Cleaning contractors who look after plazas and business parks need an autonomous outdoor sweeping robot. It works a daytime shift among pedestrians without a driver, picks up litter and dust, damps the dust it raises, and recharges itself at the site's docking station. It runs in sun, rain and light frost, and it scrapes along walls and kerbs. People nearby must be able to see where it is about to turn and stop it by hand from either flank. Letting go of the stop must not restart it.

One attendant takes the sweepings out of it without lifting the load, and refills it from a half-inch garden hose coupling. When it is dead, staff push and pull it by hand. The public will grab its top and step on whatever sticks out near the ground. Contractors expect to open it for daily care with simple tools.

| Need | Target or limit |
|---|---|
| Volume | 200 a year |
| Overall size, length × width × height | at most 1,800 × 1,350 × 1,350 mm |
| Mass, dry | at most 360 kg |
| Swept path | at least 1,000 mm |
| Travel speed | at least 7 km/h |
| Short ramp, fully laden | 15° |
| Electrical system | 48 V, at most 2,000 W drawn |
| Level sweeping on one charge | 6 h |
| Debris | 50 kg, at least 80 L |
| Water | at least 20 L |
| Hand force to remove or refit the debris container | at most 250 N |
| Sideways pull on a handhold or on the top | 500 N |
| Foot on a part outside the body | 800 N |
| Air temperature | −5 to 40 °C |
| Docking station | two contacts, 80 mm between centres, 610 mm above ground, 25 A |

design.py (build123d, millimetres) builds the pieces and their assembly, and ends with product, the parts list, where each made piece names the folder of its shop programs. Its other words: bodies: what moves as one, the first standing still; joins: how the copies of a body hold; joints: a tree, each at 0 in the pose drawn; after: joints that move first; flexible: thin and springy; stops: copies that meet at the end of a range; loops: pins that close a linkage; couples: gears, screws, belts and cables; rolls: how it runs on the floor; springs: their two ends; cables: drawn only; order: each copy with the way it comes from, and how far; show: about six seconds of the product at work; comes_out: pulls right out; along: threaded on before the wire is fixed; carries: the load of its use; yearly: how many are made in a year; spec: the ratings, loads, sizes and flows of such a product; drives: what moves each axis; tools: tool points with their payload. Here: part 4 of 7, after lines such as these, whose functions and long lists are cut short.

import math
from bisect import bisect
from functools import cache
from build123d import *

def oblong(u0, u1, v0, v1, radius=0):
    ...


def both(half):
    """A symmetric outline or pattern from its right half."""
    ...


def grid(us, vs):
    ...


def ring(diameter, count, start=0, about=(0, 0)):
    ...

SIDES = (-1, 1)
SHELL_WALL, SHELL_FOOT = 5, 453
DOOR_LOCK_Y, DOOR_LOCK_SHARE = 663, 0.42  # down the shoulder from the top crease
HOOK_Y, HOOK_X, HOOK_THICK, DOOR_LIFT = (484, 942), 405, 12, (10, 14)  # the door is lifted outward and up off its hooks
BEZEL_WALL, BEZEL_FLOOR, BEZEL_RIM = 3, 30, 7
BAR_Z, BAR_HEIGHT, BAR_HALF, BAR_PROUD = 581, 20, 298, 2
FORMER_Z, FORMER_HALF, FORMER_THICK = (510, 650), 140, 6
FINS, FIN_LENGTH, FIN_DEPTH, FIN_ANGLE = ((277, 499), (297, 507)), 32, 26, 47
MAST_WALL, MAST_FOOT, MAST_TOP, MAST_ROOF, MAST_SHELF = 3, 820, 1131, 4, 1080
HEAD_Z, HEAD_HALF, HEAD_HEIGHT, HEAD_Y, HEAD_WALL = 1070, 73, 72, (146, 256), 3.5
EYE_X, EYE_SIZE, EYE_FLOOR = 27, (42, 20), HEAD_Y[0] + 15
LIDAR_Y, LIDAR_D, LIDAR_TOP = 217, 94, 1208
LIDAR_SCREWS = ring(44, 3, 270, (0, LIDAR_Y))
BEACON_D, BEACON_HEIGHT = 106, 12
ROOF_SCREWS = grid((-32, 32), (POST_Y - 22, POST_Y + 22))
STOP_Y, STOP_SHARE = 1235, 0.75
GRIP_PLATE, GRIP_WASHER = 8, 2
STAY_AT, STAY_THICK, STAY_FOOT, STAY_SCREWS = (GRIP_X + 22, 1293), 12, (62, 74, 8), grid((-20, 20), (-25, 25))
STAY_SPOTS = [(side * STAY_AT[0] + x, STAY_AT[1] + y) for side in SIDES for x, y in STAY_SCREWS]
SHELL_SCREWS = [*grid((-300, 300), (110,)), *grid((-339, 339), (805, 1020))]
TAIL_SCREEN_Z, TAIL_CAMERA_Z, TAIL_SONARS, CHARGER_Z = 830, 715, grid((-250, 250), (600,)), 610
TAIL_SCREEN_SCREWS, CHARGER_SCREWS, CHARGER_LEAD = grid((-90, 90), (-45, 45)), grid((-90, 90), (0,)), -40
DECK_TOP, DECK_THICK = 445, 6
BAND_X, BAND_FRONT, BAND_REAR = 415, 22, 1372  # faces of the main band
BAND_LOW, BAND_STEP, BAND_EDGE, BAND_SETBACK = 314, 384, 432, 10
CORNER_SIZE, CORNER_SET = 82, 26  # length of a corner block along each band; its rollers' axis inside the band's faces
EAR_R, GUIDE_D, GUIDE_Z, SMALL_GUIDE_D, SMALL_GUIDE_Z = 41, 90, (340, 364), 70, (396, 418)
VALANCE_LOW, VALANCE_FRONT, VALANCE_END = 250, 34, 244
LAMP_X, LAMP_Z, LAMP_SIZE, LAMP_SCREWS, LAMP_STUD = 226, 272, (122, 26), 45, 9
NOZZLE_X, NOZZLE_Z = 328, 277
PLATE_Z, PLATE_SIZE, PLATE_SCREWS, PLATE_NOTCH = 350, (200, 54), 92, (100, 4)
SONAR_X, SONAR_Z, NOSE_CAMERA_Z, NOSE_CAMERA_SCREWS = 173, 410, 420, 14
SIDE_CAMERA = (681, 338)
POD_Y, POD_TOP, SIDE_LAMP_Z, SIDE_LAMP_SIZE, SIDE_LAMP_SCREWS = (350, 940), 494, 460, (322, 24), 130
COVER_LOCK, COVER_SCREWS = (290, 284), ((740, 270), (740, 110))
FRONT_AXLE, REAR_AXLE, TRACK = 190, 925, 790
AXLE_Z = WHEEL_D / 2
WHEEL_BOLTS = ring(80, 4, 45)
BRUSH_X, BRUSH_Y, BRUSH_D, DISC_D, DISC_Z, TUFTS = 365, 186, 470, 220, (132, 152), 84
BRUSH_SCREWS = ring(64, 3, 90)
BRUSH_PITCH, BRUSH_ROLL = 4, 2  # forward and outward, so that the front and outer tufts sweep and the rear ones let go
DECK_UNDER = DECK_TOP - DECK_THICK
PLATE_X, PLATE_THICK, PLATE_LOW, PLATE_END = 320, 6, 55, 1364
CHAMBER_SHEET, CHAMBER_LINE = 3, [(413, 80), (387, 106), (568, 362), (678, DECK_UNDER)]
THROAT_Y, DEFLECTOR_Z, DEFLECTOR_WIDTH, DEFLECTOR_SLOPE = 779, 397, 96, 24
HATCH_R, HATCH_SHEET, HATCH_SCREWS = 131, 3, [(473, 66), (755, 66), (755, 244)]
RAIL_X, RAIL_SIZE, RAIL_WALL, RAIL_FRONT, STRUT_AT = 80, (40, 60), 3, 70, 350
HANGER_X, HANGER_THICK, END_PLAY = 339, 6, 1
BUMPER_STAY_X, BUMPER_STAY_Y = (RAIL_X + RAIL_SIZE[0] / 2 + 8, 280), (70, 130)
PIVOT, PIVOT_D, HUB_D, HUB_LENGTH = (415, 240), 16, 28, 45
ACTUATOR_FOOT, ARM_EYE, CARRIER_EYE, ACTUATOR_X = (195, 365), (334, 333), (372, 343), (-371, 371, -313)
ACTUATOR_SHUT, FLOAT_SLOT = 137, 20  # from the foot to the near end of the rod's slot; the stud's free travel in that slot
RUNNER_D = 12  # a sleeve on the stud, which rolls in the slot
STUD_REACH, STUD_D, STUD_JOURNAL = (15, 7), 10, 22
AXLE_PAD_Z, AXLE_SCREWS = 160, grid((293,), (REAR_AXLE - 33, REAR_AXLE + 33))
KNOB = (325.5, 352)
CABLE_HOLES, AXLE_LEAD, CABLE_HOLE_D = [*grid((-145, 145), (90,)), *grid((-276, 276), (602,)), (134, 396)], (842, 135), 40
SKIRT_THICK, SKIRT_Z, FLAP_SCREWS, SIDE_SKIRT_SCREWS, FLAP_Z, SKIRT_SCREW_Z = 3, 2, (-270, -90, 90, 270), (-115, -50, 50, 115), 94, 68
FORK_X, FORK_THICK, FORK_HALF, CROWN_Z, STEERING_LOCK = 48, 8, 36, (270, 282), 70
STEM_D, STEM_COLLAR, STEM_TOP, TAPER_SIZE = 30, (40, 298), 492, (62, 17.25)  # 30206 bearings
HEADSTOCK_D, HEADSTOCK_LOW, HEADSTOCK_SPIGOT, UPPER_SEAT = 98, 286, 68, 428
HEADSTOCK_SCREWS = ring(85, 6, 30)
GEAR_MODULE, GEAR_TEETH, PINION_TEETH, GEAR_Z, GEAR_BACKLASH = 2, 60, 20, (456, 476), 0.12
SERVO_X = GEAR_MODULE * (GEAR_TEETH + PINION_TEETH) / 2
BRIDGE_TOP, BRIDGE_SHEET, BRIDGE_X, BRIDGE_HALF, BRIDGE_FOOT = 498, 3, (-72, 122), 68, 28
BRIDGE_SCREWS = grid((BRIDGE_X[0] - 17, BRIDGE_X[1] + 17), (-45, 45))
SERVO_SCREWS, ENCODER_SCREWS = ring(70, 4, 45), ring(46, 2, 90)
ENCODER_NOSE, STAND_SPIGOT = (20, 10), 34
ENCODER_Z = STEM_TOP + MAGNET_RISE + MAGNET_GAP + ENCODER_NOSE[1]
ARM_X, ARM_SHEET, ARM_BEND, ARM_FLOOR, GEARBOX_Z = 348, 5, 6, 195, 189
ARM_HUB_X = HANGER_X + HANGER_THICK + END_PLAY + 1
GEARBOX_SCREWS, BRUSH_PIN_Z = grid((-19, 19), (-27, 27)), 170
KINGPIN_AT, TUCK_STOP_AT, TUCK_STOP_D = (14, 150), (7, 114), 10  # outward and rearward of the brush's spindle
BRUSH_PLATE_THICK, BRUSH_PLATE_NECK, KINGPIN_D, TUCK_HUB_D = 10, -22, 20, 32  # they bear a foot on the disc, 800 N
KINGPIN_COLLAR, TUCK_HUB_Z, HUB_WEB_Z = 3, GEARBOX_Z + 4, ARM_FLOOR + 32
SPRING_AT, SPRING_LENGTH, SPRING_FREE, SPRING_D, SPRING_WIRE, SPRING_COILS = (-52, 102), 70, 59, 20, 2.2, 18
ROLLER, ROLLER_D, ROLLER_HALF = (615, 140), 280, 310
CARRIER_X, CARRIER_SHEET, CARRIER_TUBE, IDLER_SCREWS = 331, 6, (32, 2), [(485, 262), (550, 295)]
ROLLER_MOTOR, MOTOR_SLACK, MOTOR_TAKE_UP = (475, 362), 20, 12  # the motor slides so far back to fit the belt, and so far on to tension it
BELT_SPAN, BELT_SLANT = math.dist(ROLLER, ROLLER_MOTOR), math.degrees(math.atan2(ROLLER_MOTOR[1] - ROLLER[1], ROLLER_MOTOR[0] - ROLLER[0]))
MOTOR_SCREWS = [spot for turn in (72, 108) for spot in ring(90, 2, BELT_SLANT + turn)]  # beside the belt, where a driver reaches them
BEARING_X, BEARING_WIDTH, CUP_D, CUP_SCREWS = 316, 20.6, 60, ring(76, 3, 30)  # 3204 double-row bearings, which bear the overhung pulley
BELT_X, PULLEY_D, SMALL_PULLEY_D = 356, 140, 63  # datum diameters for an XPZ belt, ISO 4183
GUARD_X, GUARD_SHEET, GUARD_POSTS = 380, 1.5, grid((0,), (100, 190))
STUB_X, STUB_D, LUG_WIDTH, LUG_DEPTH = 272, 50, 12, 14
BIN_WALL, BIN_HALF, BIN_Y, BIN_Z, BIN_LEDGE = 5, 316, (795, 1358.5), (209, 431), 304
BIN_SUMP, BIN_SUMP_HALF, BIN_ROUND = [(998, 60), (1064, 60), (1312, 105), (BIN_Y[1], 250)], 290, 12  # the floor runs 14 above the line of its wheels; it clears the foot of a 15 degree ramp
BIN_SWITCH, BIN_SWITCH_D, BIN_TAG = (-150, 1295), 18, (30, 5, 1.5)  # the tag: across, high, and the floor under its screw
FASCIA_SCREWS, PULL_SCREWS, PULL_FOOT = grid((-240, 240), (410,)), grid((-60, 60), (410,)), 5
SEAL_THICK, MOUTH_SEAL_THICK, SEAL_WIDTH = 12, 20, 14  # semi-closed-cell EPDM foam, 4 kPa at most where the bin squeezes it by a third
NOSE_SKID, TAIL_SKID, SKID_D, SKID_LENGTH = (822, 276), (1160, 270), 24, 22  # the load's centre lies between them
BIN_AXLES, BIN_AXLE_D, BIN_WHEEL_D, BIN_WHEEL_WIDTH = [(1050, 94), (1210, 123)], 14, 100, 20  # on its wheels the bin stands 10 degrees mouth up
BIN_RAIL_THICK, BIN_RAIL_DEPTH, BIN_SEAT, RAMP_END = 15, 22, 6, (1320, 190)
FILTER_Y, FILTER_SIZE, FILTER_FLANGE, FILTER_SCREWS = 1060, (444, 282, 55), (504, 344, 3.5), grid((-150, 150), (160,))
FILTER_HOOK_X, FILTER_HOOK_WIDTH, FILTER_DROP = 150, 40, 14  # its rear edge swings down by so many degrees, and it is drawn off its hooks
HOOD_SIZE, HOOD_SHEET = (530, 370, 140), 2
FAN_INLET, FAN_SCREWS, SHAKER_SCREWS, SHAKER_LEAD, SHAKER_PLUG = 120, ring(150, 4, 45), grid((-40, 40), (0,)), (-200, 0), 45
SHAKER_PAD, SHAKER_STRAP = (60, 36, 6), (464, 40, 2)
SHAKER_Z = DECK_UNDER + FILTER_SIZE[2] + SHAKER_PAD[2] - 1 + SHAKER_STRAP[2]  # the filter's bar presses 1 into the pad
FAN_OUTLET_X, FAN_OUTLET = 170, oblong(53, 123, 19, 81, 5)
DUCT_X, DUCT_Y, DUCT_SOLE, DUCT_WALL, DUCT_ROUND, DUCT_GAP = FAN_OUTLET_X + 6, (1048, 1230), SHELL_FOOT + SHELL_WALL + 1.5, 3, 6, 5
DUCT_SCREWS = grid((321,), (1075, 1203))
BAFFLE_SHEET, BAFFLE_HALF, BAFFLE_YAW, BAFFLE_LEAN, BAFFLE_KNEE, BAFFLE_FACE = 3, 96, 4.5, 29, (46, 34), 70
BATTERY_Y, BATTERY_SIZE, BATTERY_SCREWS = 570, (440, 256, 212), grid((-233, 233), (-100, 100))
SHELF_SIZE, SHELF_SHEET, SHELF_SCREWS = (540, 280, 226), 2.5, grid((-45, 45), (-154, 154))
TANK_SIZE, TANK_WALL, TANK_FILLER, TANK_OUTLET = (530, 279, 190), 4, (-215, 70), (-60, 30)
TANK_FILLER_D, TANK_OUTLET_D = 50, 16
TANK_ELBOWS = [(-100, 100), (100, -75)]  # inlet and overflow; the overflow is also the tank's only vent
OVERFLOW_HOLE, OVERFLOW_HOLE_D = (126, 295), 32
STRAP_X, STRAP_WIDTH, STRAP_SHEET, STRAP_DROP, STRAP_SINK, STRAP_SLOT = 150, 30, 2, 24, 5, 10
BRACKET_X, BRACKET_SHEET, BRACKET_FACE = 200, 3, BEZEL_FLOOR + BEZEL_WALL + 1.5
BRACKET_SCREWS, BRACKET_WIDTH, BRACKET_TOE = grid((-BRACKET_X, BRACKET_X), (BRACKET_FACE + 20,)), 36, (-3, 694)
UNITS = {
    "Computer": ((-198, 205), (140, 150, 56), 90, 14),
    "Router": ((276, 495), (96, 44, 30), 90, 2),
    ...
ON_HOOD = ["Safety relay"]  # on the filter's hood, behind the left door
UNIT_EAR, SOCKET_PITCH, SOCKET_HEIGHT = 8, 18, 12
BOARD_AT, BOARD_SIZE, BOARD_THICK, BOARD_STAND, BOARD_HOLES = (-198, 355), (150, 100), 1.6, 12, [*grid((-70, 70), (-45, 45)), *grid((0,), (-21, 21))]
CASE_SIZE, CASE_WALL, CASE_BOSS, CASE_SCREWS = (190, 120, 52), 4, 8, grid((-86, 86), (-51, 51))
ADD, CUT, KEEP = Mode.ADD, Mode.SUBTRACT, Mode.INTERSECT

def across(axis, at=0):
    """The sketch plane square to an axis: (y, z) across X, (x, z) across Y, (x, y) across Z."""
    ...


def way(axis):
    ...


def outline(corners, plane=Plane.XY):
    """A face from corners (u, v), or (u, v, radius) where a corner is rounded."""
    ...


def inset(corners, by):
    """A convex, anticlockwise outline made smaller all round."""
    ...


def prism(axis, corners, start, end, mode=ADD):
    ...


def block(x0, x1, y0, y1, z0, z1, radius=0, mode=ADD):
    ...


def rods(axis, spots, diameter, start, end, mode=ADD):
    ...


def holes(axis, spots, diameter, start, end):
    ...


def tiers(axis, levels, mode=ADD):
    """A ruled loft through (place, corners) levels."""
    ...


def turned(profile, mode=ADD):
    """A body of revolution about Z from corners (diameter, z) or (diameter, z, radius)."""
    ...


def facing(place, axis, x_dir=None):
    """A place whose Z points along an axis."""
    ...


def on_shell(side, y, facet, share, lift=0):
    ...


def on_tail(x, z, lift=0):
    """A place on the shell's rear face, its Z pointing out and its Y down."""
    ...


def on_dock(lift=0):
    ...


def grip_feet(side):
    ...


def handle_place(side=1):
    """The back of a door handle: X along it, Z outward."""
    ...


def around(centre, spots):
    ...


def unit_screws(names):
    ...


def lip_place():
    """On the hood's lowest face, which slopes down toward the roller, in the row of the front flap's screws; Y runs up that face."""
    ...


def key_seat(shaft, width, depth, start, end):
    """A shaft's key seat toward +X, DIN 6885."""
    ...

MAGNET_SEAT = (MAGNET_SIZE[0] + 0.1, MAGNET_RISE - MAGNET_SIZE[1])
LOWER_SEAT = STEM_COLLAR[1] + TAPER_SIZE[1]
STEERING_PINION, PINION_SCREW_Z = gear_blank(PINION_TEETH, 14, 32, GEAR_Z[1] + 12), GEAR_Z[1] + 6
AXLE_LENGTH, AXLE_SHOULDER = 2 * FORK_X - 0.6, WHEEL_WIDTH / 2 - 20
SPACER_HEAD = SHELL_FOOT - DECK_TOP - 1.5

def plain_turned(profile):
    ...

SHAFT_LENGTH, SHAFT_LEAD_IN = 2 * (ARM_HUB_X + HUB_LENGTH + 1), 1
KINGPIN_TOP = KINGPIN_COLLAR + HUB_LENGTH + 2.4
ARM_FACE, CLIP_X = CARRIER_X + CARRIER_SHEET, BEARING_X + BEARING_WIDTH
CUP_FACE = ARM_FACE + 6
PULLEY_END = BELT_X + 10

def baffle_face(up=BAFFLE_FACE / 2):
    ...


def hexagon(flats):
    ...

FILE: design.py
# ---------------------------------------------------------------- bought drives
def make_transaxle():
    with BuildPart() as case:
        rods("X", [(0, 0)], 44, -352, 352)
        rods("X", [(0, 0)], 130, -55, 45)
        rods("X", [(-83, 5)], 110, -45, 205)
        rods("X", [(-83, 5)], 90, 205, 250)  # brake and encoder
        rods("X", [(-83, 5)], 22, 250, 262)
        prism("X", [(-83, -50), (0, -65), (0, 65), (-83, 60)], -45, 35)
        for side in SIDES:
            x = side * AXLE_SCREWS[0][0]
            block(x - 14, x + 14, -44, 44, AXLE_PAD_Z - AXLE_Z - 12, AXLE_PAD_Z - AXLE_Z)
            holes("Z", [(x, y - REAR_AXLE) for _, y in AXLE_SCREWS], 9, 0, AXLE_PAD_Z - AXLE_Z)
        holes("X", [(0, 0)], 30.1, -352, 352)
    return case.part


HALF_SHAFT_KEY = (-18, 14)


def make_half_shaft():
    with BuildPart() as shaft:
        turned([(0, 5 - TRACK / 2), (30, 5 - TRACK / 2), (30, -23), (25, -23), (25, 18.5), (23, 19.5), (8, 19.5), (8, -2), (0, -2)])
        key_seat(25, 8, 4, *HALF_SHAFT_KEY)
    return shaft.part


def make_servo():
    with BuildPart() as servo:
        block(-30, 30, -30, 30, 0, 14, 3)
        rods("Z", [(0, 0)], 60, 14, 78)
        block(-30, 30, -30, 30, 78, 160, 7)
        rods("Z", [(0, 0)], 54, 160, 180)
        rods("Z", [(0, 0)], 16, 180, 192)
        rods("Z", [(0, 0)], 50, -BRIDGE_SHEET, 0)
        holes("Z", SERVO_SCREWS, 5, 0, 12)
        holes("Z", [(0, 0)], 17.1, -BRIDGE_SHEET, 40)
    return servo.part


SERVO_KEY = (GEAR_Z[0] + 2, GEAR_Z[1] + 10)


def make_servo_shaft():
    with BuildPart() as shaft:
        turned([(0, GEAR_Z[0]), (13, GEAR_Z[0]), (14, GEAR_Z[0] + 0.5), (14, GEAR_Z[1] + 12), (17, GEAR_Z[1] + 12), (17, BRIDGE_TOP + 39.9), (0, BRIDGE_TOP + 39.9)])
        key_seat(14, 5, 3, *SERVO_KEY)
    return shaft.part


def make_encoder():
    nose, deep = ENCODER_NOSE
    with BuildPart() as encoder:
        turned([(0, -deep), (nose, -deep), (nose, 0), (34, 0), (34, 20, 2), (10, 20), (10, 30), (0, 30)])
        block(-6, 6, -29, 29, 0, 4, 5)
        holes("Z", ENCODER_SCREWS, 3.4, 0, 4)
    return encoder.part


def make_brush_gearbox():
    """The motor lies toward -X."""
    with BuildPart() as gearbox:
        block(-27, 27, -35, 35, 0, 60, 5)
        for side in SIDES:
            prism("Y", oblong(-18, 18, 10, 50, 5), side * 32, side * 35, CUT)
        prism("X", oblong(-24, 24, 10, 50, 5), 24, 27, CUT)
        rods("X", [(0, 31)], 34, 24, 27)
        holes("Z", GEARBOX_SCREWS, 6, 0, 12)
        holes("Z", [(0, 0)], 16.1, 0, 50)
    return gearbox.part


def make_brush_motor():
    with BuildPart() as motor:
        turned([(0, 0), (58, 0), (58, 8), (60, 8), (60, 112, 4), (14, 112), (14, 122), (0, 122)])
    return motor.part


def make_brush_shaft():
    with BuildPart() as shaft:
        turned([(0, DISC_Z[1]), (15, DISC_Z[1]), (15.97, DISC_Z[1] + 0.5), (15.97, GEARBOX_Z + 49.9), (0, GEARBOX_Z + 49.9)])
        holes("X", [(0, BRUSH_PIN_Z)], 6, -9, 9)
    return shaft.part


def make_actuator():
    """The foot's pin lies along Y, the rod points along Z, the motor lies at -X."""
    with BuildPart() as body:
        rods("Y", [(0, 0)], 20, -10, 10)
        block(-10, 10, -10, 10, 0, 14)
        block(-58, 20, -20, 20, 14, 44, 19)
        rods("Z", [(0, 0)], 32, 44, ACTUATOR_SHUT - 18)
        rods("Z", [(-38, 0)], 34, 44, 102)
        holes("Y", [(0, 0)], STUD_D + 0.2, -10, 10)
        holes("Z", [(0, 0)], 20.2, 42, ACTUATOR_SHUT)
    return body.part


def make_actuator_rod():
    """Its eye is a slot, so that it only lifts: the brush lies on the ground by its weight and rides over humps."""
    far, half = ACTUATOR_SHUT + FLOAT_SLOT, RUNNER_D / 2 + 0.1
    with BuildPart() as rod:
        turned([(0, 42), (20, 42), (20, far + 9), (16, far + 11), (0, far + 11)])
        prism("Y", oblong(-half, half, ACTUATOR_SHUT - RUNNER_D / 2, far + RUNNER_D / 2, half), -11, 11, CUT)
    return rod.part


def make_roller_motor():
    with BuildPart() as motor:
        turned([(0, CARRIER_X - 182), (20, CARRIER_X - 182), (20, CARRIER_X - 170), (104, CARRIER_X - 170, 5), (104, CARRIER_X - 14), (106, CARRIER_X - 14), (106, CARRIER_X), (50, CARRIER_X), (50, CARRIER_X + 3), (25.1, CARRIER_X + 3), (25.1, CARRIER_X - 150), (0, CARRIER_X - 150)])
        for spot in ring(106, 20):
            holes("Z", [spot], 8, CARRIER_X - 150, CARRIER_X - 24)
        holes("Z", MOTOR_SCREWS, 6, CARRIER_X - 13, CARRIER_X)
    return motor.part


MOTOR_KEY = (BELT_X - 13, PULLEY_END - 3)


def make_roller_motor_shaft():
    with BuildPart() as shaft:
        turned([(0, CARRIER_X - 149.9), (25, CARRIER_X - 149.9), (25, BELT_X - 16), (19, BELT_X - 16), (19, PULLEY_END - 1), (18, PULLEY_END - 0.5), (6, PULLEY_END - 0.5), (6, PULLEY_END - 18), (0, PULLEY_END - 18)])
        key_seat(19, 6, 3.5, *MOTOR_KEY)
    return shaft.part


def make_belt():
    def loop(over, x):
        small, large = SMALL_PULLEY_D / 2 + over, PULLEY_D / 2 + over
        toward, wrap = BELT_SLANT - 180, math.degrees(math.acos((small - large) / BELT_SPAN))
        a, b = ([ring(2 * r, 1, toward + turn, centre)[0] for turn in turns] for centre, r, turns in ((ROLLER, large, (-wrap, 0, wrap)), (ROLLER_MOTOR, small, (wrap, 180, -wrap))))
        return across("X", x) * Face(Wire([Edge.make_three_point_arc(*a), Edge.make_line(a[2], b[0]), Edge.make_three_point_arc(*b), Edge.make_line(b[2], a[0])]))

    wide, narrow = 4.85, 2.2
    with BuildPart() as belt:
        extrude(loop(1.9, BELT_X - wide), 2 * wide, way("X"))
        loft([loop(over, BELT_X + x) for over, x in ((2, -wide), (-6, -narrow), (-6, narrow), (2, wide))], ruled=True, mode=CUT)
    return belt.part


def make_roller_core():
    """A tube with an insert in each end, whose two lugs take the drive."""
    inner = [(104, 0), (104, STUB_X - 8), (STUB_D - 20, STUB_X - 8), (STUB_D - 20, STUB_X - 1.5), (STUB_D, STUB_X - 1.5), (STUB_D, ROLLER_HALF), (112, ROLLER_HALF)]
    with BuildPart() as core:
        turned([*((d, -z) for d, z in inner[:0:-1]), *inner[1:]])
        for end in SIDES:
            for side in SIDES:
                block(*sorted((side * 15, side * 26)), 0.2 - LUG_WIDTH / 2, LUG_WIDTH / 2 - 0.2, *sorted((end * (STUB_X - 2), end * (STUB_X + LUG_DEPTH - 1.5))))
    return core.part


def make_roller_bristles():
    """Eight rows of tufts in a chevron whose ends lead, so that it gathers toward the middle."""
    rows = [ring(d, 1, 45 * k + turn)[0] for k in range(8) for d, turn in ((116, -6), (ROLLER_D, -4), (ROLLER_D, 4), (116, 6), (116, 22.5))]
    with BuildPart() as bristles:
        add(Solid.extrude_linear_with_rotation(outline(rows), (0, 0, 0), (0, 0, ROLLER_HALF), -30))
        mirror(about=Plane.XY)
        holes("Z", [(0, 0)], 112, -ROLLER_HALF, ROLLER_HALF)
    return bristles.part


def make_fan():
    with BuildPart() as fan:
        turned([(0, 84), (0, 150), (16, 150), (16, 140), (84, 140, 6), (84, 84)])
        rods("Z", [(0, 8)], 236, 0, 84)
        block(0, FAN_OUTLET_X, 50, 126, 0, 84)
        prism("X", inset(FAN_OUTLET, -10), FAN_OUTLET_X - 6, FAN_OUTLET_X)
        holes("Z", [(0, 8)], 230, 10, 81)
        prism("X", FAN_OUTLET, 0, FAN_OUTLET_X, CUT)
        for y in range(60, 120, 9):
            block(FAN_OUTLET_X - 6, FAN_OUTLET_X, y, y + 2, 10, 81)  # finger guard
        holes("Z", [(0, 0)], FAN_INLET, 0, 10)
        holes("Z", FAN_SCREWS, 5, 0, 9)
        holes("Z", [(0, 0)], 12.1, 80, 130)
    return fan.part


def make_impeller():
    with BuildPart() as impeller:
        turned([(0, 74), (190, 74), (190, 77), (12, 77), (12, 129.9), (0, 129.9)])
        with Locations((0, 0, 44)):
            with PolarLocations(74, 11):
                Box(46, 2, 60, rotation=(0, 0, 35))
    return impeller.part


def make_filter():
    """Hangs on the deck by two hooks in front, and swings up to two hand screws by the tail; the gasket on its flange is drawn pressed, as part of it."""
    (wide, long, high), (flange_wide, flange_long, flange) = FILTER_SIZE, FILTER_FLANGE
    pleats = [(x, 4 if k % 2 else high - 12) for k, x in enumerate(range(-216, 217, 12))]
    toe = -flange_long / 2
    hook = [(-long / 2, DECK_THICK + 12), (-long / 2, DECK_THICK + 22), (toe - 5, DECK_THICK + 10, 3), (toe - 5, DECK_THICK, 1), (toe, DECK_THICK, 1), (toe + 4, DECK_THICK + 6, 2)]
    with BuildPart() as panel:
        block(-flange_wide / 2, flange_wide / 2, -flange_long / 2, flange_long / 2, -flange, 0, 8)
        block(-wide / 2, wide / 2, -long / 2, long / 2, 0, high, 20)
        block(8 - wide / 2, wide / 2 - 8, 8 - long / 2, long / 2 - 8, -flange, high, mode=CUT)
        prism("Y", pleats + [(x, z + 4) for x, z in pleats[::-1]], 8 - long / 2, long / 2 - 8)
        block(14 - wide / 2, wide / 2 - 14, -25, 25, high - 10, high)  # the shaker's bar rides on the pleats, free of the frame
        for side in SIDES:
            prism("X", hook, side * FILTER_HOOK_X - FILTER_HOOK_WIDTH / 2, side * FILTER_HOOK_X + FILTER_HOOK_WIDTH / 2)
        holes("Z", FILTER_SCREWS, 6.6, -flange, 0)
    return panel.part


def make_shaker():
    with BuildPart() as shaker:
        block(-48, 48, -18, 18, 0, 8, 4)
        block(-22, 22, -16, 16, 8, 12)
        rods("X", [(0, 25)], 40, -32, 32)
        rods("Y", [(0, 25)], 14, -SHAKER_PLUG, 0)
        holes("Z", SHAKER_SCREWS, 5, 0, 8)
    return shaker.part


# ---------------------------------------------------------------- bought electrics
def socket_spots(name):
    """Where the plugs of a unit stand on its lid, in one or two rows."""
    _, (long, wide, _), _, count = UNITS[name]
    rows = 1 if count * SOCKET_PITCH <= long + 2 else 2
    each = math.ceil(count / rows)
    pitch = min(long / each, 1.5 * SOCKET_PITCH)
    return grid([pitch * (k - (each - 1) / 2) for k in range(each)], (0,) if rows == 1 else (-wide / 4, wide / 4))[:count]


def cased_unit(name):
    """A sealed unit on two ears, with its keyed plugs on top."""
    long, wide, high = UNITS[name][1]
    with BuildPart() as unit:
        block(-long / 2, long / 2, -wide / 2, wide / 2, 0, high, 4)
        chamfer(unit.edges().group_by(Axis.Z)[-1], 2)
        block(-long / 2 - UNIT_EAR - 6, long / 2 + UNIT_EAR + 6, -10, 10, 0, 3, 5)
        holes("Z", grid((-long / 2 - UNIT_EAR, long / 2 + UNIT_EAR), (0,)), 5.5, 0, 3)
        for x, y in socket_spots(name):
            prism("Z", [(x - 7, y - 7), (x + 7, y - 7), (x + 7, y + 4), (x + 4, y + 7), (x - 7, y + 7)], high - 2, high + SOCKET_HEIGHT)
    return unit.part


BATTERY_PLUGS = grid((-20, 10, 40, 70), (170,))


def make_battery():
    wide, long, high = BATTERY_SIZE
    with BuildPart() as battery:
        block(-wide / 2, wide / 2, -long / 2, long / 2, 0, high, 8)
        chamfer(battery.edges().group_by(Axis.Z)[-1], 4)
        block(-wide / 2 - 24, wide / 2 + 24, 10 - long / 2, long / 2 - 10, 0, 6, 6)
        holes("Z", BATTERY_SCREWS, 6.6, 0, 6)
        rods("X", BATTERY_PLUGS, 20, -wide / 2 - 12, -wide / 2)
    return battery.part


def cable_boot():
    """The moulded sleeve that takes a unit's lead through the sheet."""
    turned([(4.2, -6), (8, -6), (9.6, -2), (9.6, 0), (4.2, 0)])


def bar_lamp(size, deep, screws, cells):
    """A surface lamp with a row of lenses and two M4 studs in its back."""
    long, high = size
    with BuildPart() as lamp:
        tiers("Z", [(0, oblong(-long / 2, long / 2, -high / 2, high / 2, 3)), (deep, oblong(1.5 - long / 2, long / 2 - 1.5, 1.5 - high / 2, high / 2 - 1.5, 2))])
        if cells:
            holes("Z", grid([(k - (cells - 1) / 2) * (long - 14) / cells for k in range(cells)], (0,)), high / 2, deep - 1, deep)
        rods("Z", grid((-screws, screws), (0,)), 4, -LAMP_STUD, 0)
        cable_boot()
    return lamp.part


def make_nose_camera():
    """Its lens lies back in a hood that is round below."""
    def hood(half, low):
        return [(-half, low, 14), (half, low, 14), (half, 24, 4), (-half, 24, 4)]

    with BuildPart() as camera:
        tiers("Z", [(0, hood(22, -18)), (28, hood(20, -12))])
        prism("Z", inset(hood(20, -12), 3), 23, 28, CUT)
        rods("Z", [(0, 4)], 20, 23, 27)
        holes("Z", [(0, 4)], 13, 25, 27)
        holes("Z", grid((-NOSE_CAMERA_SCREWS, NOSE_CAMERA_SCREWS), (0,)), 4, 0, 9)
        cable_boot()
    return camera.part


def make_bullet_camera():
    return plain_turned([(0, -24), (16, -24), (16, 0), (22, 0), (20, 4), (12, 4), (11, 2.5), (0, 3.5)])


def make_head_camera():
    return plain_turned([(0, -48), (19, -48), (19, 0), (24, 0), (23, 4), (14, 4), (12, 1), (0, 2.5)])


def thin_nut(d, flats, thick):
    with BuildPart() as nut:
        prism("Z", hexagon(flats), 0, thick)
        holes("Z", [(0, 0)], d, 0, thick)
    return nut.part


def sonar(wall):
    """Its rubber sleeve is tight in a 16 hole, and a bead springs out behind the wall."""
    return plain_turned([(0, -20), (14, -20), (17.6, -wall - 2), (17.6, -wall), (16.4, -wall), (16.4, 0), (18, 0), (17, 1.5), (11, 1.5), (11, 1), (0, 1)])


def make_nozzle():
    with BuildPart() as nozzle:
        turned([(0, -22), (6, -22), (6, -12), (10, -12), (10, 0), (15, 0), (15, 5), (10, 5), (10, 16, 3), (0, 16)])
        rods("Y", [(0, 11)], 5, -26, 0)
        rods("Y", [(0, 11)], 8, -34, -26)
    return nozzle.part


def make_stop_body():
    with BuildPart() as body:
        turned([(0, -16), (22, -16), (22, 0), (30, 0), (30, 6), (16, 6), (16, 13), (0, 13)])
        block(-7, 7, -7, 7, -46, -16)
    return body.part


def make_stop_head():
    return plain_turned([(0, 13), (38, 13), (38, 23, 6), (0, 25)])


def make_key_switch():
    with BuildPart() as switch:
        add(make_stop_body())
        prism("X", oblong(-11, 11, 13, 34, 4), -1.5, 1.5)
    return switch.part


def make_reset_button():
    with BuildPart() as button:
        turned([(0, -16), (22, -16), (22, 0), (30, 0), (30, 8, 1), (23, 8), (23, 7), (0, 7)])
        block(-7, 7, -7, 7, -46, -16)
    return button.part


def make_bin_switch():
    """Its face lies flush with the deck's underside."""
    return plain_turned([(0, 0), (BIN_SWITCH_D - 1, 0), (BIN_SWITCH_D, 0.5), (BIN_SWITCH_D, 45), (12, 45), (12, 58), (0, 58)])


def make_bin_tag():
    wide, high, floor = BIN_TAG
    return plain_turned([(4.5, 0), (wide, 0), (wide, high, 2), (9, high), (9, floor), (4.5, floor)])


def make_lidar():
    high = LIDAR_TOP - MAST_TOP
    with BuildPart() as lidar:
        turned([(0, 0), (LIDAR_D + 4, 0), (LIDAR_D + 4, 14), (LIDAR_D, 17), (LIDAR_D - 3, 17), (LIDAR_D - 3, high - 8), (LIDAR_D, high - 8), (LIDAR_D, high), (0, high)])
        holes("Z", [(x, y - LIDAR_Y) for x, y in LIDAR_SCREWS], 4, 0, 10)
    return lidar.part


def make_beacon():
    return plain_turned([(0, 0), (BEACON_D, 0, 3), (BEACON_D, BEACON_HEIGHT, 5), (0, BEACON_HEIGHT)])


def slab(long, wide, thick, radius=0):
    with BuildPart() as flat:
        block(-long / 2, long / 2, -wide / 2, wide / 2, 0, thick, radius)
    return flat.part


def make_tail_screen():
    with BuildPart() as screen:
        block(-115, 115, -70, 70, 0, 22, 10)
        block(-100, 100, -56, 56, 21, 22, 3, CUT)
        holes("Z", TAIL_SCREEN_SCREWS, 4, 0, 10)
    return screen.part


def make_charging_block():
    with BuildPart() as contacts:
        block(-104, 104, -28, 28, 0, 18, 6)
        for side in SIDES:
            block(side * 40 - 26, side * 40 + 26, -18, 18, 18, 21, 4)
        holes("Z", CHARGER_SCREWS, 5, 0, 12)
    return contacts.part


def make_filler_cap():
    """Its wing nut swells the rubber in the hole; it has no vent."""
    d = TANK_FILLER_D
    with BuildPart() as cap:
        turned([(0, -10), (d - 1, -10), (d + 3, -7), (d + 1, -TANK_WALL), (d + 1, 0), (d + 12, 0), (d + 12, 5, 2), (14, 5), (12, 15), (0, 15)])
        prism("Y", both([(6, 5), (21, 14, 3), (19, 24, 3), (5, 14)]), -2, 2)
    return cap.part


def make_tank_outlet():
    return plain_turned([(5, -10), (15, -10), (19, -TANK_WALL - 1), (19, -TANK_WALL), (17.4, -TANK_WALL), (17.4, 0), (22, 0), (22, 3), (8, 3), (8, 16), (5, 16)])


def tank_elbow(d, bore, reach, high):
    crown = high + bore / 2 + 4.5
    with BuildPart() as elbow:
        turned([(0, -10), (d - 1, -10), (d + 3, -TANK_WALL - 1), (d + 3, -TANK_WALL), (d + 1.4, -TANK_WALL), (d + 1.4, 0), (d + 8, 0), (d + 8, 3), (d - 2, 3), (d - 2, crown, 4), (0, crown)])
        rods("Y", [(0, high)], bore + 3, 0, reach)
        holes("Z", [(0, 0)], bore + 1, -10, crown - 4)
        holes("Y", [(0, high)], bore, 0, reach)
    return elbow.part


def make_water_inlet():
    """The nipple of a half-inch garden hose coupling; its check valve is drawn shut."""
    return plain_turned([(0, -40), (13, -40), (13, -16), (22, -16), (22, 0), (30, 0), (30, 5), (17, 5), (17, 12), (13.5, 13), (13.5, 16), (16, 17), (16, 28, 1.5), (9, 28), (9, 6), (0, 6)])


# ---------------------------------------------------------------- where each copy stands
HERE = Location()
UP, DOWN, FORWARD, REARWARD, RIGHT, LEFT = (0, 0, 1), (0, 0, -1), (0, -1, 0), (0, 1, 0), (1, 0, 0), (-1, 0, 0)
FRONT_WHEEL = facing((0, FRONT_AXLE, AXLE_Z), RIGHT)
REAR_WHEELS = [facing((side * TRACK / 2, REAR_AXLE, AXLE_Z), (side, 0, 0)) for side in SIDES]
ARM_PLACE = Pos(0, BRUSH_Y) * Rot(X=BRUSH_PITCH)
BRUSHES = [ARM_PLACE * Pos(side * BRUSH_X) * Rot(Y=side * BRUSH_ROLL) for side in SIDES]
CORNERS = [Pos(side * (BAND_X - CORNER_SET), y) * Rot(Z=turn) for side, y, turn in ((-1, BAND_FRONT + CORNER_SET, 270), (1, BAND_FRONT + CORNER_SET, 0), (-1, BAND_REAR - CORNER_SET, 180), (1, BAND_REAR - CORNER_SET, 90))]
LAMP_PODS = [facing((side * (BAND_X - BAND_SETBACK), sum(POD_Y) / 2, BAND_EDGE + 1.4), (side, 0, 0), (0, side, 0)) for side in SIDES]


def paired(x, thick):
    """A flat piece that is drawn from x = 0, once on each side."""
    return [Pos(-x - thick), Pos(x)]


def outward(x, spots, level=False):
    """Places at (y, z) spots on both sides, left first, with Z pointing out; level keeps their Y up."""
    return [facing((side * x, *spot), (side, 0, 0), (0, side if level else 1, 0)) for side in SIDES for spot in spots]


def upright(spots, z):
    return [Pos(*spot, z) for spot in spots]


def behind(places, wall):
    """Places on the far face of a wall, looking the other way."""
    return [place * Pos(Z=-wall) * Rot(X=180) for place in places]


def over(places, by):
    return [place * Pos(Z=by) for place in places]


def by_brushes(spot, z):
    """A place outward and rearward of each side brush's spindle, and tilted with it."""
    return [brush * Pos(side * spot[0], spot[1], z) for side, brush in zip(SIDES, BRUSHES)]


STEM_AXIS = Pos(0, FRONT_AXLE)
STEM_BEARINGS = [STEM_AXIS * Pos(Z=LOWER_SEAT) * Rot(X=180), STEM_AXIS * Pos(Z=UPPER_SEAT)]
PINION = STEM_AXIS * Pos(SERVO_X) * Rot(Z=180 / PINION_TEETH)
GEARBOXES = [brush * Pos(Z=GEARBOX_Z) * Rot(Z=90 - 90 * side) for side, brush in zip(SIDES, BRUSHES)]
BRUSH_PINS = [brush * facing((side * 16, 0, BRUSH_PIN_Z), (side, 0, 0)) for side, brush in zip(SIDES, BRUSHES)]
LIFT_EYES = (ARM_EYE, ARM_EYE, CARRIER_EYE)
ROD_WAYS = [(Vector(0, *eye) - Vector(0, *ACTUATOR_FOOT)).normalized() for eye in LIFT_EYES]
ARM_ROD_OUT = math.dist(ARM_EYE, ACTUATOR_FOOT) - ACTUATOR_SHUT  # a side arm is pushed up by the near end of the slot
CARRIER_ROD_OUT = math.dist(CARRIER_EYE, ACTUATOR_FOOT) - ACTUATOR_SHUT - FLOAT_SLOT  # the carrier is pulled up by its far end
ACTUATORS = [facing((x, *ACTUATOR_FOOT), rod, (0, rod.Z, -rod.Y)) for x, rod in zip(ACTUATOR_X, ROD_WAYS)]
ROLLER_ENDS, MOTOR_AXIS = outward(0, [ROLLER], True), facing((0, *ROLLER_MOTOR), RIGHT)
CUPS = [ROLLER_ENDS[0] * Pos(Z=CARRIER_SHEET), ROLLER_ENDS[1]]
CLIP_OUT = STUD_JOURNAL / 2 + 0.05
BELT_GUARD = facing((GUARD_X, *ROLLER), RIGHT) * Rot(Z=BELT_SLANT - 90)
FLAPS = [lip_place(), facing((0, THROAT_Y, FLAP_Z), FORWARD)]
FLAP_STRIPS = over(FLAPS, SKIRT_THICK)
HATCH_X = PLATE_X + PLATE_THICK
SIDE_SKIRTS = [place * Rot(Y=180) for place in outward(HATCH_X, [(ROLLER[0], SKIRT_SCREW_Z)], True)]
KNOBS = [facing((side * KNOB[0], BAND_REAR, KNOB[1]), REARWARD) for side in SIDES]
PULL = facing((0, BAND_REAR - BAND_SETBACK, PULL_SCREWS[0][1]), REARWARD)
BIN_SKIDS, BIN_HUBS = outward(BIN_SUMP_HALF + 1.5, [NOSE_SKID, TAIL_SKID]), outward(BIN_SUMP_HALF + 1.5, BIN_AXLES)
BIN_SLEEVE = BIN_WHEEL_WIDTH + 0.5
FILTER, HOOD, BATTERY, BOARD = Pos(0, FILTER_Y, DECK_UNDER), Pos(0, FILTER_Y, DECK_TOP), Pos(0, BATTERY_Y, DECK_TOP), Pos(*BOARD_AT, DECK_TOP + CASE_BOSS + BOARD_STAND)
FAN, TANK, SHAKER = HOOD * Pos(Z=HOOD_SIZE[2]), BATTERY * Pos(Z=SHELF_SIZE[2]), Pos(0, FILTER_Y, SHAKER_Z)
ELBOWS = [TANK * Pos(*spot, TANK_SIZE[2]) * Rot(Z=turn) for spot, turn in zip(TANK_ELBOWS, (0, 180))]
STRAP_ENDS = [TANK * facing((x * STRAP_X, y * SHELF_SIZE[1] / 2, -STRAP_DROP), (0, y, 0)) for y in SIDES for x in SIDES]
DOOR_LOCKS = [on_shell(side, DOOR_LOCK_Y, 3, DOOR_LOCK_SHARE) for side in SIDES]
BAFFLE = Pos(-DUCT_SCREWS[0][0], sum(DUCT_Y) / 2, DUCT_SOLE) * Rot(Z=180 - BAFFLE_YAW)
RELAY_EARS = upright(unit_screws(ON_HOOD), DECK_TOP + HOOD_SIZE[2])
STOPS = [on_shell(side, STOP_Y, 2, STOP_SHARE) for side in SIDES]
CAMERAS = [*outward(BAND_X, [SIDE_CAMERA]), on_tail(0, TAIL_CAMERA_Z)]
NOSE_CAMERA = facing((0, BAND_FRONT + BAND_SETBACK, NOSE_CAMERA_Z), FORWARD)
LAMPS = [facing((side * LAMP_X, VALANCE_FRONT, LAMP_Z), FORWARD) for side in SIDES]
NOZZLES = [facing((side * NOZZLE_X, VALANCE_FRONT, NOZZLE_Z), FORWARD) for side in SIDES]
SIDE_LAMPS = [pod * Pos(0, SIDE_LAMP_Z - BAND_EDGE) for pod in LAMP_PODS]
FLAP_BOLTS = [flap * Pos(x, 0) for flap in FLAPS for x in FLAP_SCREWS]
SKIRT_BOLTS = [skirt * Pos(x, 0) for skirt in SIDE_SKIRTS for x in SIDE_SKIRT_SCREWS]
PLATE_BOLTS = [facing((side * PLATE_SCREWS, BAND_FRONT, PLATE_Z), FORWARD) for side in SIDES]
GRIP_FEET = [foot for side in SIDES for foot in grip_feet(side)]
SHELL_SPACERS = [facing((*spot, DECK_TOP + SPACER_HEAD), DOWN) for spot in SHELL_SCREWS]
ROOF_BOLTS, LIDAR_BOLTS = upright(ROOF_SCREWS, MAST_TOP), behind(upright(LIDAR_SCREWS, MAST_TOP), MAST_ROOF)
SCREEN_BOLTS = behind([on_tail(0, TAIL_SCREEN_Z) * Pos(*spot) for spot in TAIL_SCREEN_SCREWS], SHELL_WALL)
CHARGER_BOLTS = behind([on_dock() * Pos(*spot) for spot in CHARGER_SCREWS], SHELL_WALL)


def tapped(d, axis, spots, start, end, male=False, pitch=None):
    """Threads of a piece, for the product's list."""
    coarse = {3: 0.5, 4: 0.7, 5: 0.8, 6: 1, 8: 1.25, 10: 1.5, 12: 1.75}
    return [{"male": male, "d": d, "pitch": pitch or coarse[d], "from": tuple(across(axis, start).from_local_coords(spot)), "to": tuple(across(axis, end).from_local_coords(spot))} for spot in spots]


PLACES = {
    "Shell": [HERE],
    "Door right": [HERE],
    "Door liner right": [HERE],
    "Door seal right": [HERE],
    "Door left": [HERE],
    "Door liner left": [HERE],
    "Door seal left": [HERE],
    "Door hook": [Pos(Y=y) * Rot(Z=90 - 90 * side) for side in SIDES for y in HOOK_Y],
    "Door handle": [handle_place(side) for side in SIDES],
    "Bezel": [HERE],
    "Chin": [HERE],
    "Fin": [Pos(side * x, BEZEL_FLOOR, z) * Rot(Y=-side * FIN_ANGLE) * Rot(Z=180) for side in SIDES for x, z in FINS],
    "Grille": [HERE],
    "Grille former": [Pos(Z=z) for z in FORMER_Z],
    "Light bar": [Pos(Z=BAR_Z - BAR_HEIGHT / 2)],
    "Collar": [HERE],
    "Collar seal": [HERE],
    "Mast cover": [HERE],
    "Head": [HERE],
    "Window": [facing((0, HEAD_Y[0] + 5, HEAD_Z), FORWARD)],
    "Eye diffuser": [facing((side * EYE_X, HEAD_Y[0] + 5, HEAD_Z), FORWARD) for side in SIDES],
    "Wing": [HERE],
    "Halo": [Pos(Z=MAST_TOP)],
    "Grip": over(GRIP_FEET[::2], GRIP_WASHER),
    "Grip plate": over(GRIP_FEET[::2], -SHELL_WALL - GRIP_PLATE),
    "Grip stay": paired(STAY_AT[0] - STAY_THICK / 2, STAY_THICK),
    "Stay foot": upright(both([STAY_AT])[::-1], DECK_TOP),
    "Stay screw": behind(upright(STAY_SPOTS, DECK_TOP), DECK_THICK),
    "Front band": [HERE],
    "Valance": [HERE],
    "Side band right": [HERE],
    "Roller cover right": [HERE],
    "Arch panel right": [HERE],
    "Quarter panel right": [HERE],
    "Side band left": [HERE],
    "Roller cover left": [HERE],
    "Arch panel left": [HERE],
    "Quarter panel left": [HERE],
    "Lamp pod": LAMP_PODS,
    "Corner block A": [CORNERS[1], CORNERS[2]],
    "Corner block B": [CORNERS[0] * Rot(Z=90), CORNERS[3] * Rot(Z=90)],

    "Guide roller": [corner * Pos(Z=GUIDE_Z[0]) for corner in CORNERS],
    "Small guide roller": [corner * Pos(Z=SMALL_GUIDE_Z[0]) for corner in CORNERS],
    "Identity plate": [facing((0, BAND_FRONT, PLATE_Z), FORWARD)],
    "Front tyre": [FRONT_WHEEL],
    "Front rim": [FRONT_WHEEL],
    "Rear tyre": REAR_WHEELS,
    "Rear rim": REAR_WHEELS,
    "Brush disc": BRUSHES,
    "Bristles": BRUSHES,
    "Deck": [HERE],
    "Side plate": paired(PLATE_X, PLATE_THICK),
    "Chamber hood": [HERE],
    "Throat plate": [HERE],
    "Deflector": [Pos(0, THROAT_Y - 1.3, DEFLECTOR_Z) * Rot(X=-DEFLECTOR_SLOPE)],
    "Nose rail": [Pos(side * RAIL_X, 0, DECK_UNDER - RAIL_SIZE[1] / 2) for side in SIDES],
    "Nose strut": [Pos(0, STRUT_AT, DECK_UNDER - RAIL_SIZE[0] / 2) * Rot(Z=turn) for turn in (180, 0)],
    "Bumper stay": [place for x in BUMPER_STAY_X for place in paired(x, PLATE_THICK)],
    "Hanger": paired(HANGER_X, HANGER_THICK),
    "Foot stud": [*outward(HANGER_X + HANGER_THICK, [ACTUATOR_FOOT]), facing((-HANGER_X, *ACTUATOR_FOOT), RIGHT)],
    "Axle block": [Pos(0, REAR_AXLE, AXLE_PAD_Z) * Rot(Z=turn) for turn in (180, 0)],
    "Bin rail": paired(PLATE_X - BIN_RAIL_THICK, BIN_RAIL_THICK),
    "Roller hatch": paired(HATCH_X, HATCH_SHEET),
    "Hatch screw": outward(HATCH_X + HATCH_SHEET, HATCH_SCREWS),
    "Cover post": outward(HATCH_X + HATCH_SHEET, COVER_SCREWS),
    "Knob lug": over(KNOBS, PLATE_END - BAND_REAR),
    "Bezel bracket": [Pos(side * BRACKET_X) for side in SIDES],
    "Toe cushion": [Pos(side * BRACKET_X, *BRACKET_TOE) for side in SIDES],
    "Bracket nut": upright(BRACKET_SCREWS, SHELL_FOOT + SHELL_WALL + BRACKET_SHEET),
    "Bracket washer": behind(upright(BRACKET_SCREWS, SHELL_FOOT), 0),
    "Bracket screw": behind(upright(BRACKET_SCREWS, SHELL_FOOT), 1.5),
    "Grommet": [*upright(CABLE_HOLES, DECK_TOP), facing((PLATE_X + PLATE_THICK, *AXLE_LEAD), RIGHT)],
    "Flap": FLAPS[1:],
    "Front flap": FLAPS[:1],
    "Flap strip": FLAP_STRIPS,
    "Flap screw": [place * Pos(x, 0, 2) for place in FLAP_STRIPS for x in FLAP_SCREWS],
    "Flap nut": behind(FLAP_BOLTS, CHAMBER_SHEET),
    "Side skirt": SIDE_SKIRTS,
    "Side skirt strip": [skirt * Pos(Z=SKIRT_THICK) for skirt in SIDE_SKIRTS],
    "Side skirt screw": over(SKIRT_BOLTS, SKIRT_THICK + 2),
    "Side skirt nut": behind(SKIRT_BOLTS, HATCH_SHEET),
    "Transaxle": [Pos(0, REAR_AXLE, AXLE_Z)],
    "Half shaft": REAR_WHEELS,
    "Transaxle screw": [facing((side * x, y, AXLE_PAD_Z - 12), DOWN) for side in SIDES for x, y in AXLE_SCREWS],
    "Rear hub key": REAR_WHEELS,
    "Rear hub": REAR_WHEELS,
    "Rear hub washer": [wheel * Pos(Z=20) for wheel in REAR_WHEELS],
    "Rear hub screw": [wheel * Pos(Z=22) for wheel in REAR_WHEELS],
    "Wheel bolt": [wheel * Pos(*spot, 18) for wheel in REAR_WHEELS for spot in WHEEL_BOLTS],
    "Headstock": [STEM_AXIS],
    "Headstock screw": upright(around((0, FRONT_AXLE), HEADSTOCK_SCREWS), DECK_TOP),
    "Stem bearing outer ring": STEM_BEARINGS,
    "Stem bearing inner ring": STEM_BEARINGS,
    "Stem sleeve": [STEM_AXIS * Pos(Z=LOWER_SEAT - 1.25)],
    "Stem seal": [STEM_AXIS * Pos(Z=HEADSTOCK_LOW + 1)],
    "Fork crown": [STEM_AXIS],
    "Fork leg": [STEM_AXIS * place for place in paired(FORK_X, FORK_THICK)],
    "Stem": [STEM_AXIS],
    "Stem key": [STEM_AXIS],
    "Steering gear": [STEM_AXIS],
    "Stem nut": [STEM_AXIS * Pos(Z=GEAR_Z[1])],
    "Magnet holder": [STEM_AXIS * Pos(Z=STEM_TOP)],
    "Stem magnet": [STEM_AXIS * Pos(Z=STEM_TOP + MAGNET_SEAT[1])],
    "Servo bridge": [STEM_AXIS * Pos(Z=DECK_TOP)],
    "Bridge screw": upright(around((0, FRONT_AXLE), BRIDGE_SCREWS), DECK_TOP + BRIDGE_SHEET),
    "Servo": [STEM_AXIS * Pos(SERVO_X, 0, BRIDGE_TOP)],
    "Servo shaft": [PINION],
    "Servo screw": [facing((SERVO_X + x, FRONT_AXLE + y, BRIDGE_TOP - BRIDGE_SHEET), DOWN) for x, y in SERVO_SCREWS],
    "Pinion key": [PINION],
    "Steering pinion": [PINION],
    "Pinion screw": [PINION * facing((15, 0, PINION_SCREW_Z), RIGHT)],
    "Encoder stand": [STEM_AXIS * Pos(Z=BRIDGE_TOP)],
    "Steering encoder": [STEM_AXIS * Pos(Z=ENCODER_Z)],
    "Encoder screw": upright(around((0, FRONT_AXLE), ENCODER_SCREWS), ENCODER_Z + 4),
    "Front axle": [FRONT_WHEEL],
    "Wheel bearing outer ring": outward(AXLE_SHOULDER, [(FRONT_AXLE, AXLE_Z)]),
    "Wheel bearing inner ring": outward(AXLE_SHOULDER, [(FRONT_AXLE, AXLE_Z)]),
    "Axle spacer": outward(AXLE_SHOULDER + 14, [(FRONT_AXLE, AXLE_Z)]),
    "Axle bolt": outward(FORK_X + FORK_THICK, [(FRONT_AXLE, AXLE_Z)]),
    "Cross shaft": [facing((0, *PIVOT), RIGHT)],
    "Cross shaft washer": outward(SHAFT_LENGTH / 2, [PIVOT]),
    "Cross shaft screw": outward(SHAFT_LENGTH / 2 + 1.5, [PIVOT]),
    "Brush arm left": [ARM_PLACE],
    "Brush arm right": [ARM_PLACE],
    "Arm hub": outward(ARM_HUB_X, [PIVOT]),
    "Arm stud": outward(ARM_X + ARM_SHEET, [ARM_EYE]),
    "Arm inner bush": [place * Rot(X=180) for place in outward(ARM_HUB_X, [PIVOT])],
    "Arm outer bush": outward(ARM_HUB_X + HUB_LENGTH, [PIVOT]),
    "Tuck hub": by_brushes(KINGPIN_AT, TUCK_HUB_Z),
    "Hub web": [place * Rot(Z=90 - 90 * side) for side, place in zip(SIDES, by_brushes(KINGPIN_AT, HUB_WEB_Z))],
    "Tuck lower bush": behind(by_brushes(KINGPIN_AT, TUCK_HUB_Z), 0),
    "Tuck upper bush": by_brushes(KINGPIN_AT, TUCK_HUB_Z + HUB_LENGTH),
    "Tuck stop": by_brushes(TUCK_STOP_AT, GEARBOX_Z - BRUSH_PLATE_THICK),
    "Tuck spring": [place * Rot(X=-90) for place in by_brushes(SPRING_AT, (GEARBOX_Z + ARM_FLOOR) / 2)],
    "Brush plate": [BRUSHES[0] * Pos(Z=GEARBOX_Z) * Rot(Y=180), BRUSHES[1] * Pos(Z=GEARBOX_Z - BRUSH_PLATE_THICK)],
    "Kingpin": by_brushes(KINGPIN_AT, GEARBOX_Z),
    "Kingpin washer": by_brushes(KINGPIN_AT, GEARBOX_Z + KINGPIN_TOP),
    "Kingpin screw": by_brushes(KINGPIN_AT, GEARBOX_Z + KINGPIN_TOP + 1.5),
    "Brush gearbox": GEARBOXES,
    "Brush motor": [box * facing((-27, 0, 31), LEFT) for box in GEARBOXES],
    "Brush shaft": BRUSHES,
    "Gearbox screw": [box * facing((*spot, -BRUSH_PLATE_THICK), DOWN) for box in GEARBOXES for spot in GEARBOX_SCREWS],
    "Brush hub": BRUSHES,
    "Brush screw": [brush * Pos(*spot, DISC_Z[1] + 6) for brush in BRUSHES for spot in BRUSH_SCREWS],
    "Brush pin": BRUSH_PINS,
    "Brush clip": over(BRUSH_PINS, -33.05),
    "Brush actuator": ACTUATORS[:2],
    "Brush actuator rod": over(ACTUATORS[:2], ARM_ROD_OUT),
    "Roller actuator": ACTUATORS[2:],
    "Roller actuator rod": over(ACTUATORS[2:], CARRIER_ROD_OUT),
    "Runner": [facing((x - 10, *eye), RIGHT) for x, eye in zip(ACTUATOR_X, LIFT_EYES)],
    "Foot clip": [*outward(ACTUATOR_X[1] + CLIP_OUT, [ACTUATOR_FOOT]), facing((ACTUATOR_X[2] + CLIP_OUT, *ACTUATOR_FOOT), RIGHT)],
    "Arm clip": outward(ACTUATOR_X[1] + CLIP_OUT, [ARM_EYE]),
    "Carrier clip": [facing((ACTUATOR_X[2] + CLIP_OUT, *CARRIER_EYE), RIGHT)],
    "Drive arm": [Pos(CARRIER_X)],
    "Lift lever": [Pos(-ARM_FACE)],
    "Idler arm": [Pos(-ARM_FACE - CARRIER_SHEET)],
    "Idler screw": [facing((-ARM_FACE - CARRIER_SHEET, *spot), LEFT) for spot in IDLER_SCREWS],
    "Guard post": [BELT_GUARD * Pos(*spot, ARM_FACE - GUARD_X) for spot in GUARD_POSTS],
    "Belt guard": [BELT_GUARD],
    "Guard screw": [BELT_GUARD * Pos(*spot, GUARD_SHEET) for spot in GUARD_POSTS],
    "Carrier tube": [Pos(0, *PIVOT)],
    "Carrier hub": outward(ARM_FACE - HUB_LENGTH, [PIVOT]),
    "Carrier stud": [facing((-CARRIER_X, *CARRIER_EYE), RIGHT)],
    "Carrier bush": outward(ARM_FACE, [PIVOT]),
    "Bearing cup": CUPS,
    "Cup screw": [cup * Pos(*spot, CUP_FACE) for cup in CUPS for spot in CUP_SCREWS],
    "Roller bearing outer ring": over(CUPS, BEARING_X),
    "Roller bearing inner ring": over(CUPS, BEARING_X),
    "Cup circlip": over(CUPS, CLIP_X),
    "Idler stub": ROLLER_ENDS[:1],
    "Drive stub": ROLLER_ENDS[1:],
    "Roller key": ROLLER_ENDS[1:],
    "Roller pulley": ROLLER_ENDS[1:],
    "Stub washer": [CUPS[0] * Pos(Z=CLIP_X), CUPS[1] * Pos(Z=PULLEY_END)],
    "Stub screw": [CUPS[0] * Pos(Z=CLIP_X + 2), CUPS[1] * Pos(Z=PULLEY_END + 2)],
    "Roller core": ROLLER_ENDS[1:],
    "Roller bristles": ROLLER_ENDS[1:],
    "Roller motor": [MOTOR_AXIS],
    "Roller motor shaft": [MOTOR_AXIS],
    "Roller motor screw": [MOTOR_AXIS * Pos(*spot, ARM_FACE) for spot in MOTOR_SCREWS],
    "Motor key": [MOTOR_AXIS],
    "Motor pulley": [MOTOR_AXIS],
    "Motor washer": [MOTOR_AXIS * Pos(Z=PULLEY_END)],
    "Motor pulley screw": [MOTOR_AXIS * Pos(Z=PULLEY_END + 1.5)],
    "Belt": [HERE],
    "Bin": [HERE],
    "Bin axle": [facing((0, *spot), RIGHT) for spot in (TAIL_SKID, *BIN_AXLES)],
    "Bin axle washer": outward(BIN_SUMP_HALF, [TAIL_SKID, *BIN_AXLES]),
    "Skid nut": outward(BIN_SUMP_HALF, [NOSE_SKID]),
    "Bin skid": BIN_SKIDS,
    "Skid screw": over(BIN_SKIDS, SKID_LENGTH),
    "Bin wheel sleeve": BIN_HUBS,
    "Bin wheel": over(BIN_HUBS, BIN_SLEEVE / 2),
    "Bin wheel washer": over(BIN_HUBS, BIN_SLEEVE),
    "Bin wheel screw": over(BIN_HUBS, BIN_SLEEVE + 1.6),
    "Bin seal": [FILTER * Pos(Z=-SEAL_THICK)],
    "Mouth seal": [facing((0, THROAT_Y + CHAMBER_SHEET + MOUTH_SEAL_THICK, 0), FORWARD)],
    "Bin fascia": [HERE],
    "Fascia nut": [facing((x, BIN_Y[1], z), REARWARD) for x, z in FASCIA_SCREWS + PULL_SCREWS],
    "Fascia screw": [facing((x, BAND_REAR - BAND_SETBACK, z), REARWARD) for x, z in FASCIA_SCREWS],
    "Bin pull": [PULL],
    "Pull screw": [PULL * Pos(x, 0, PULL_FOOT) for x, _ in PULL_SCREWS],
    "Bin knob": KNOBS,
    "Bin switch": [Pos(*BIN_SWITCH, DECK_UNDER)],
    "Bin switch nut": [Pos(*BIN_SWITCH, DECK_TOP)],
    "Bin tag": [Pos(*BIN_SWITCH, BIN_Z[1])],
    "Tag screw": [Pos(*BIN_SWITCH, BIN_Z[1] + BIN_TAG[2])],
    "Filter": [FILTER],
    "Filter screw": behind([FILTER * Pos(*spot) for spot in FILTER_SCREWS], FILTER_FLANGE[2]),
    "Shaker": [SHAKER],
    "Shaker screw": behind([SHAKER * Pos(*spot) for spot in SHAKER_SCREWS], SHAKER_STRAP[2]),
    "Shaker strap": [HOOD],
    "Shaker pad": [SHAKER * Pos(Z=-SHAKER_STRAP[2] - SHAKER_PAD[2])],
    "Filter hood": [HOOD],
    "Hood end": [HOOD * facing((0, (side * HOOD_SIZE[1] + HOOD_SHEET) / 2, 0), FORWARD) for side in SIDES],
    "Hood grommet": [FAN * Pos(*SHAKER_LEAD)],
    "Fan": [FAN],
    "Impeller": [FAN],
    "Fan screw": [FAN * facing((*spot, -HOOD_SHEET), DOWN) for spot in FAN_SCREWS],
    "Exhaust duct": [HERE],
    "Fan seal": [FAN * facing((FAN_OUTLET_X, 0, 0), RIGHT)],
    "Vent seal": [HERE],
    "Vent baffle": [BAFFLE],
    "Baffle seal": [BAFFLE * baffle_face()],
    "Duct screw": [facing((side * x, y, SHELL_FOOT - 1.5), DOWN) for side in SIDES for x, y in DUCT_SCREWS],
    "Duct washer": [facing((side * x, y, SHELL_FOOT), DOWN) for side in SIDES for x, y in DUCT_SCREWS],
    "Duct nut": [facing((side * x, y, DUCT_SOLE), DOWN) for side in SIDES for x, y in DUCT_SCREWS],
    "Battery": [BATTERY],
    "Battery screw": [BATTERY * Pos(*spot, 6) for spot in BATTERY_SCREWS],
    "Tank shelf": [BATTERY],
    "Shelf screw": [BATTERY * Pos(*spot, SHELF_SHEET) for spot in SHELF_SCREWS],
    "Tank": [TANK],
    "Tank strap": [TANK * Pos(side * STRAP_X) for side in SIDES],
    "Strap screw": over(STRAP_ENDS, STRAP_SHEET),
    "Strap nut": behind(STRAP_ENDS, SHELF_SHEET),
    "Filler cap": [TANK * Pos(*TANK_FILLER, TANK_SIZE[2])],
    "Tank outlet": [TANK * facing((-TANK_SIZE[0] / 2, *TANK_OUTLET), LEFT)],
    "Tank elbow": ELBOWS[:1],
    "Overflow elbow": ELBOWS[1:],
    "Overflow grommet": [Pos(*OVERFLOW_HOLE, DECK_TOP)],
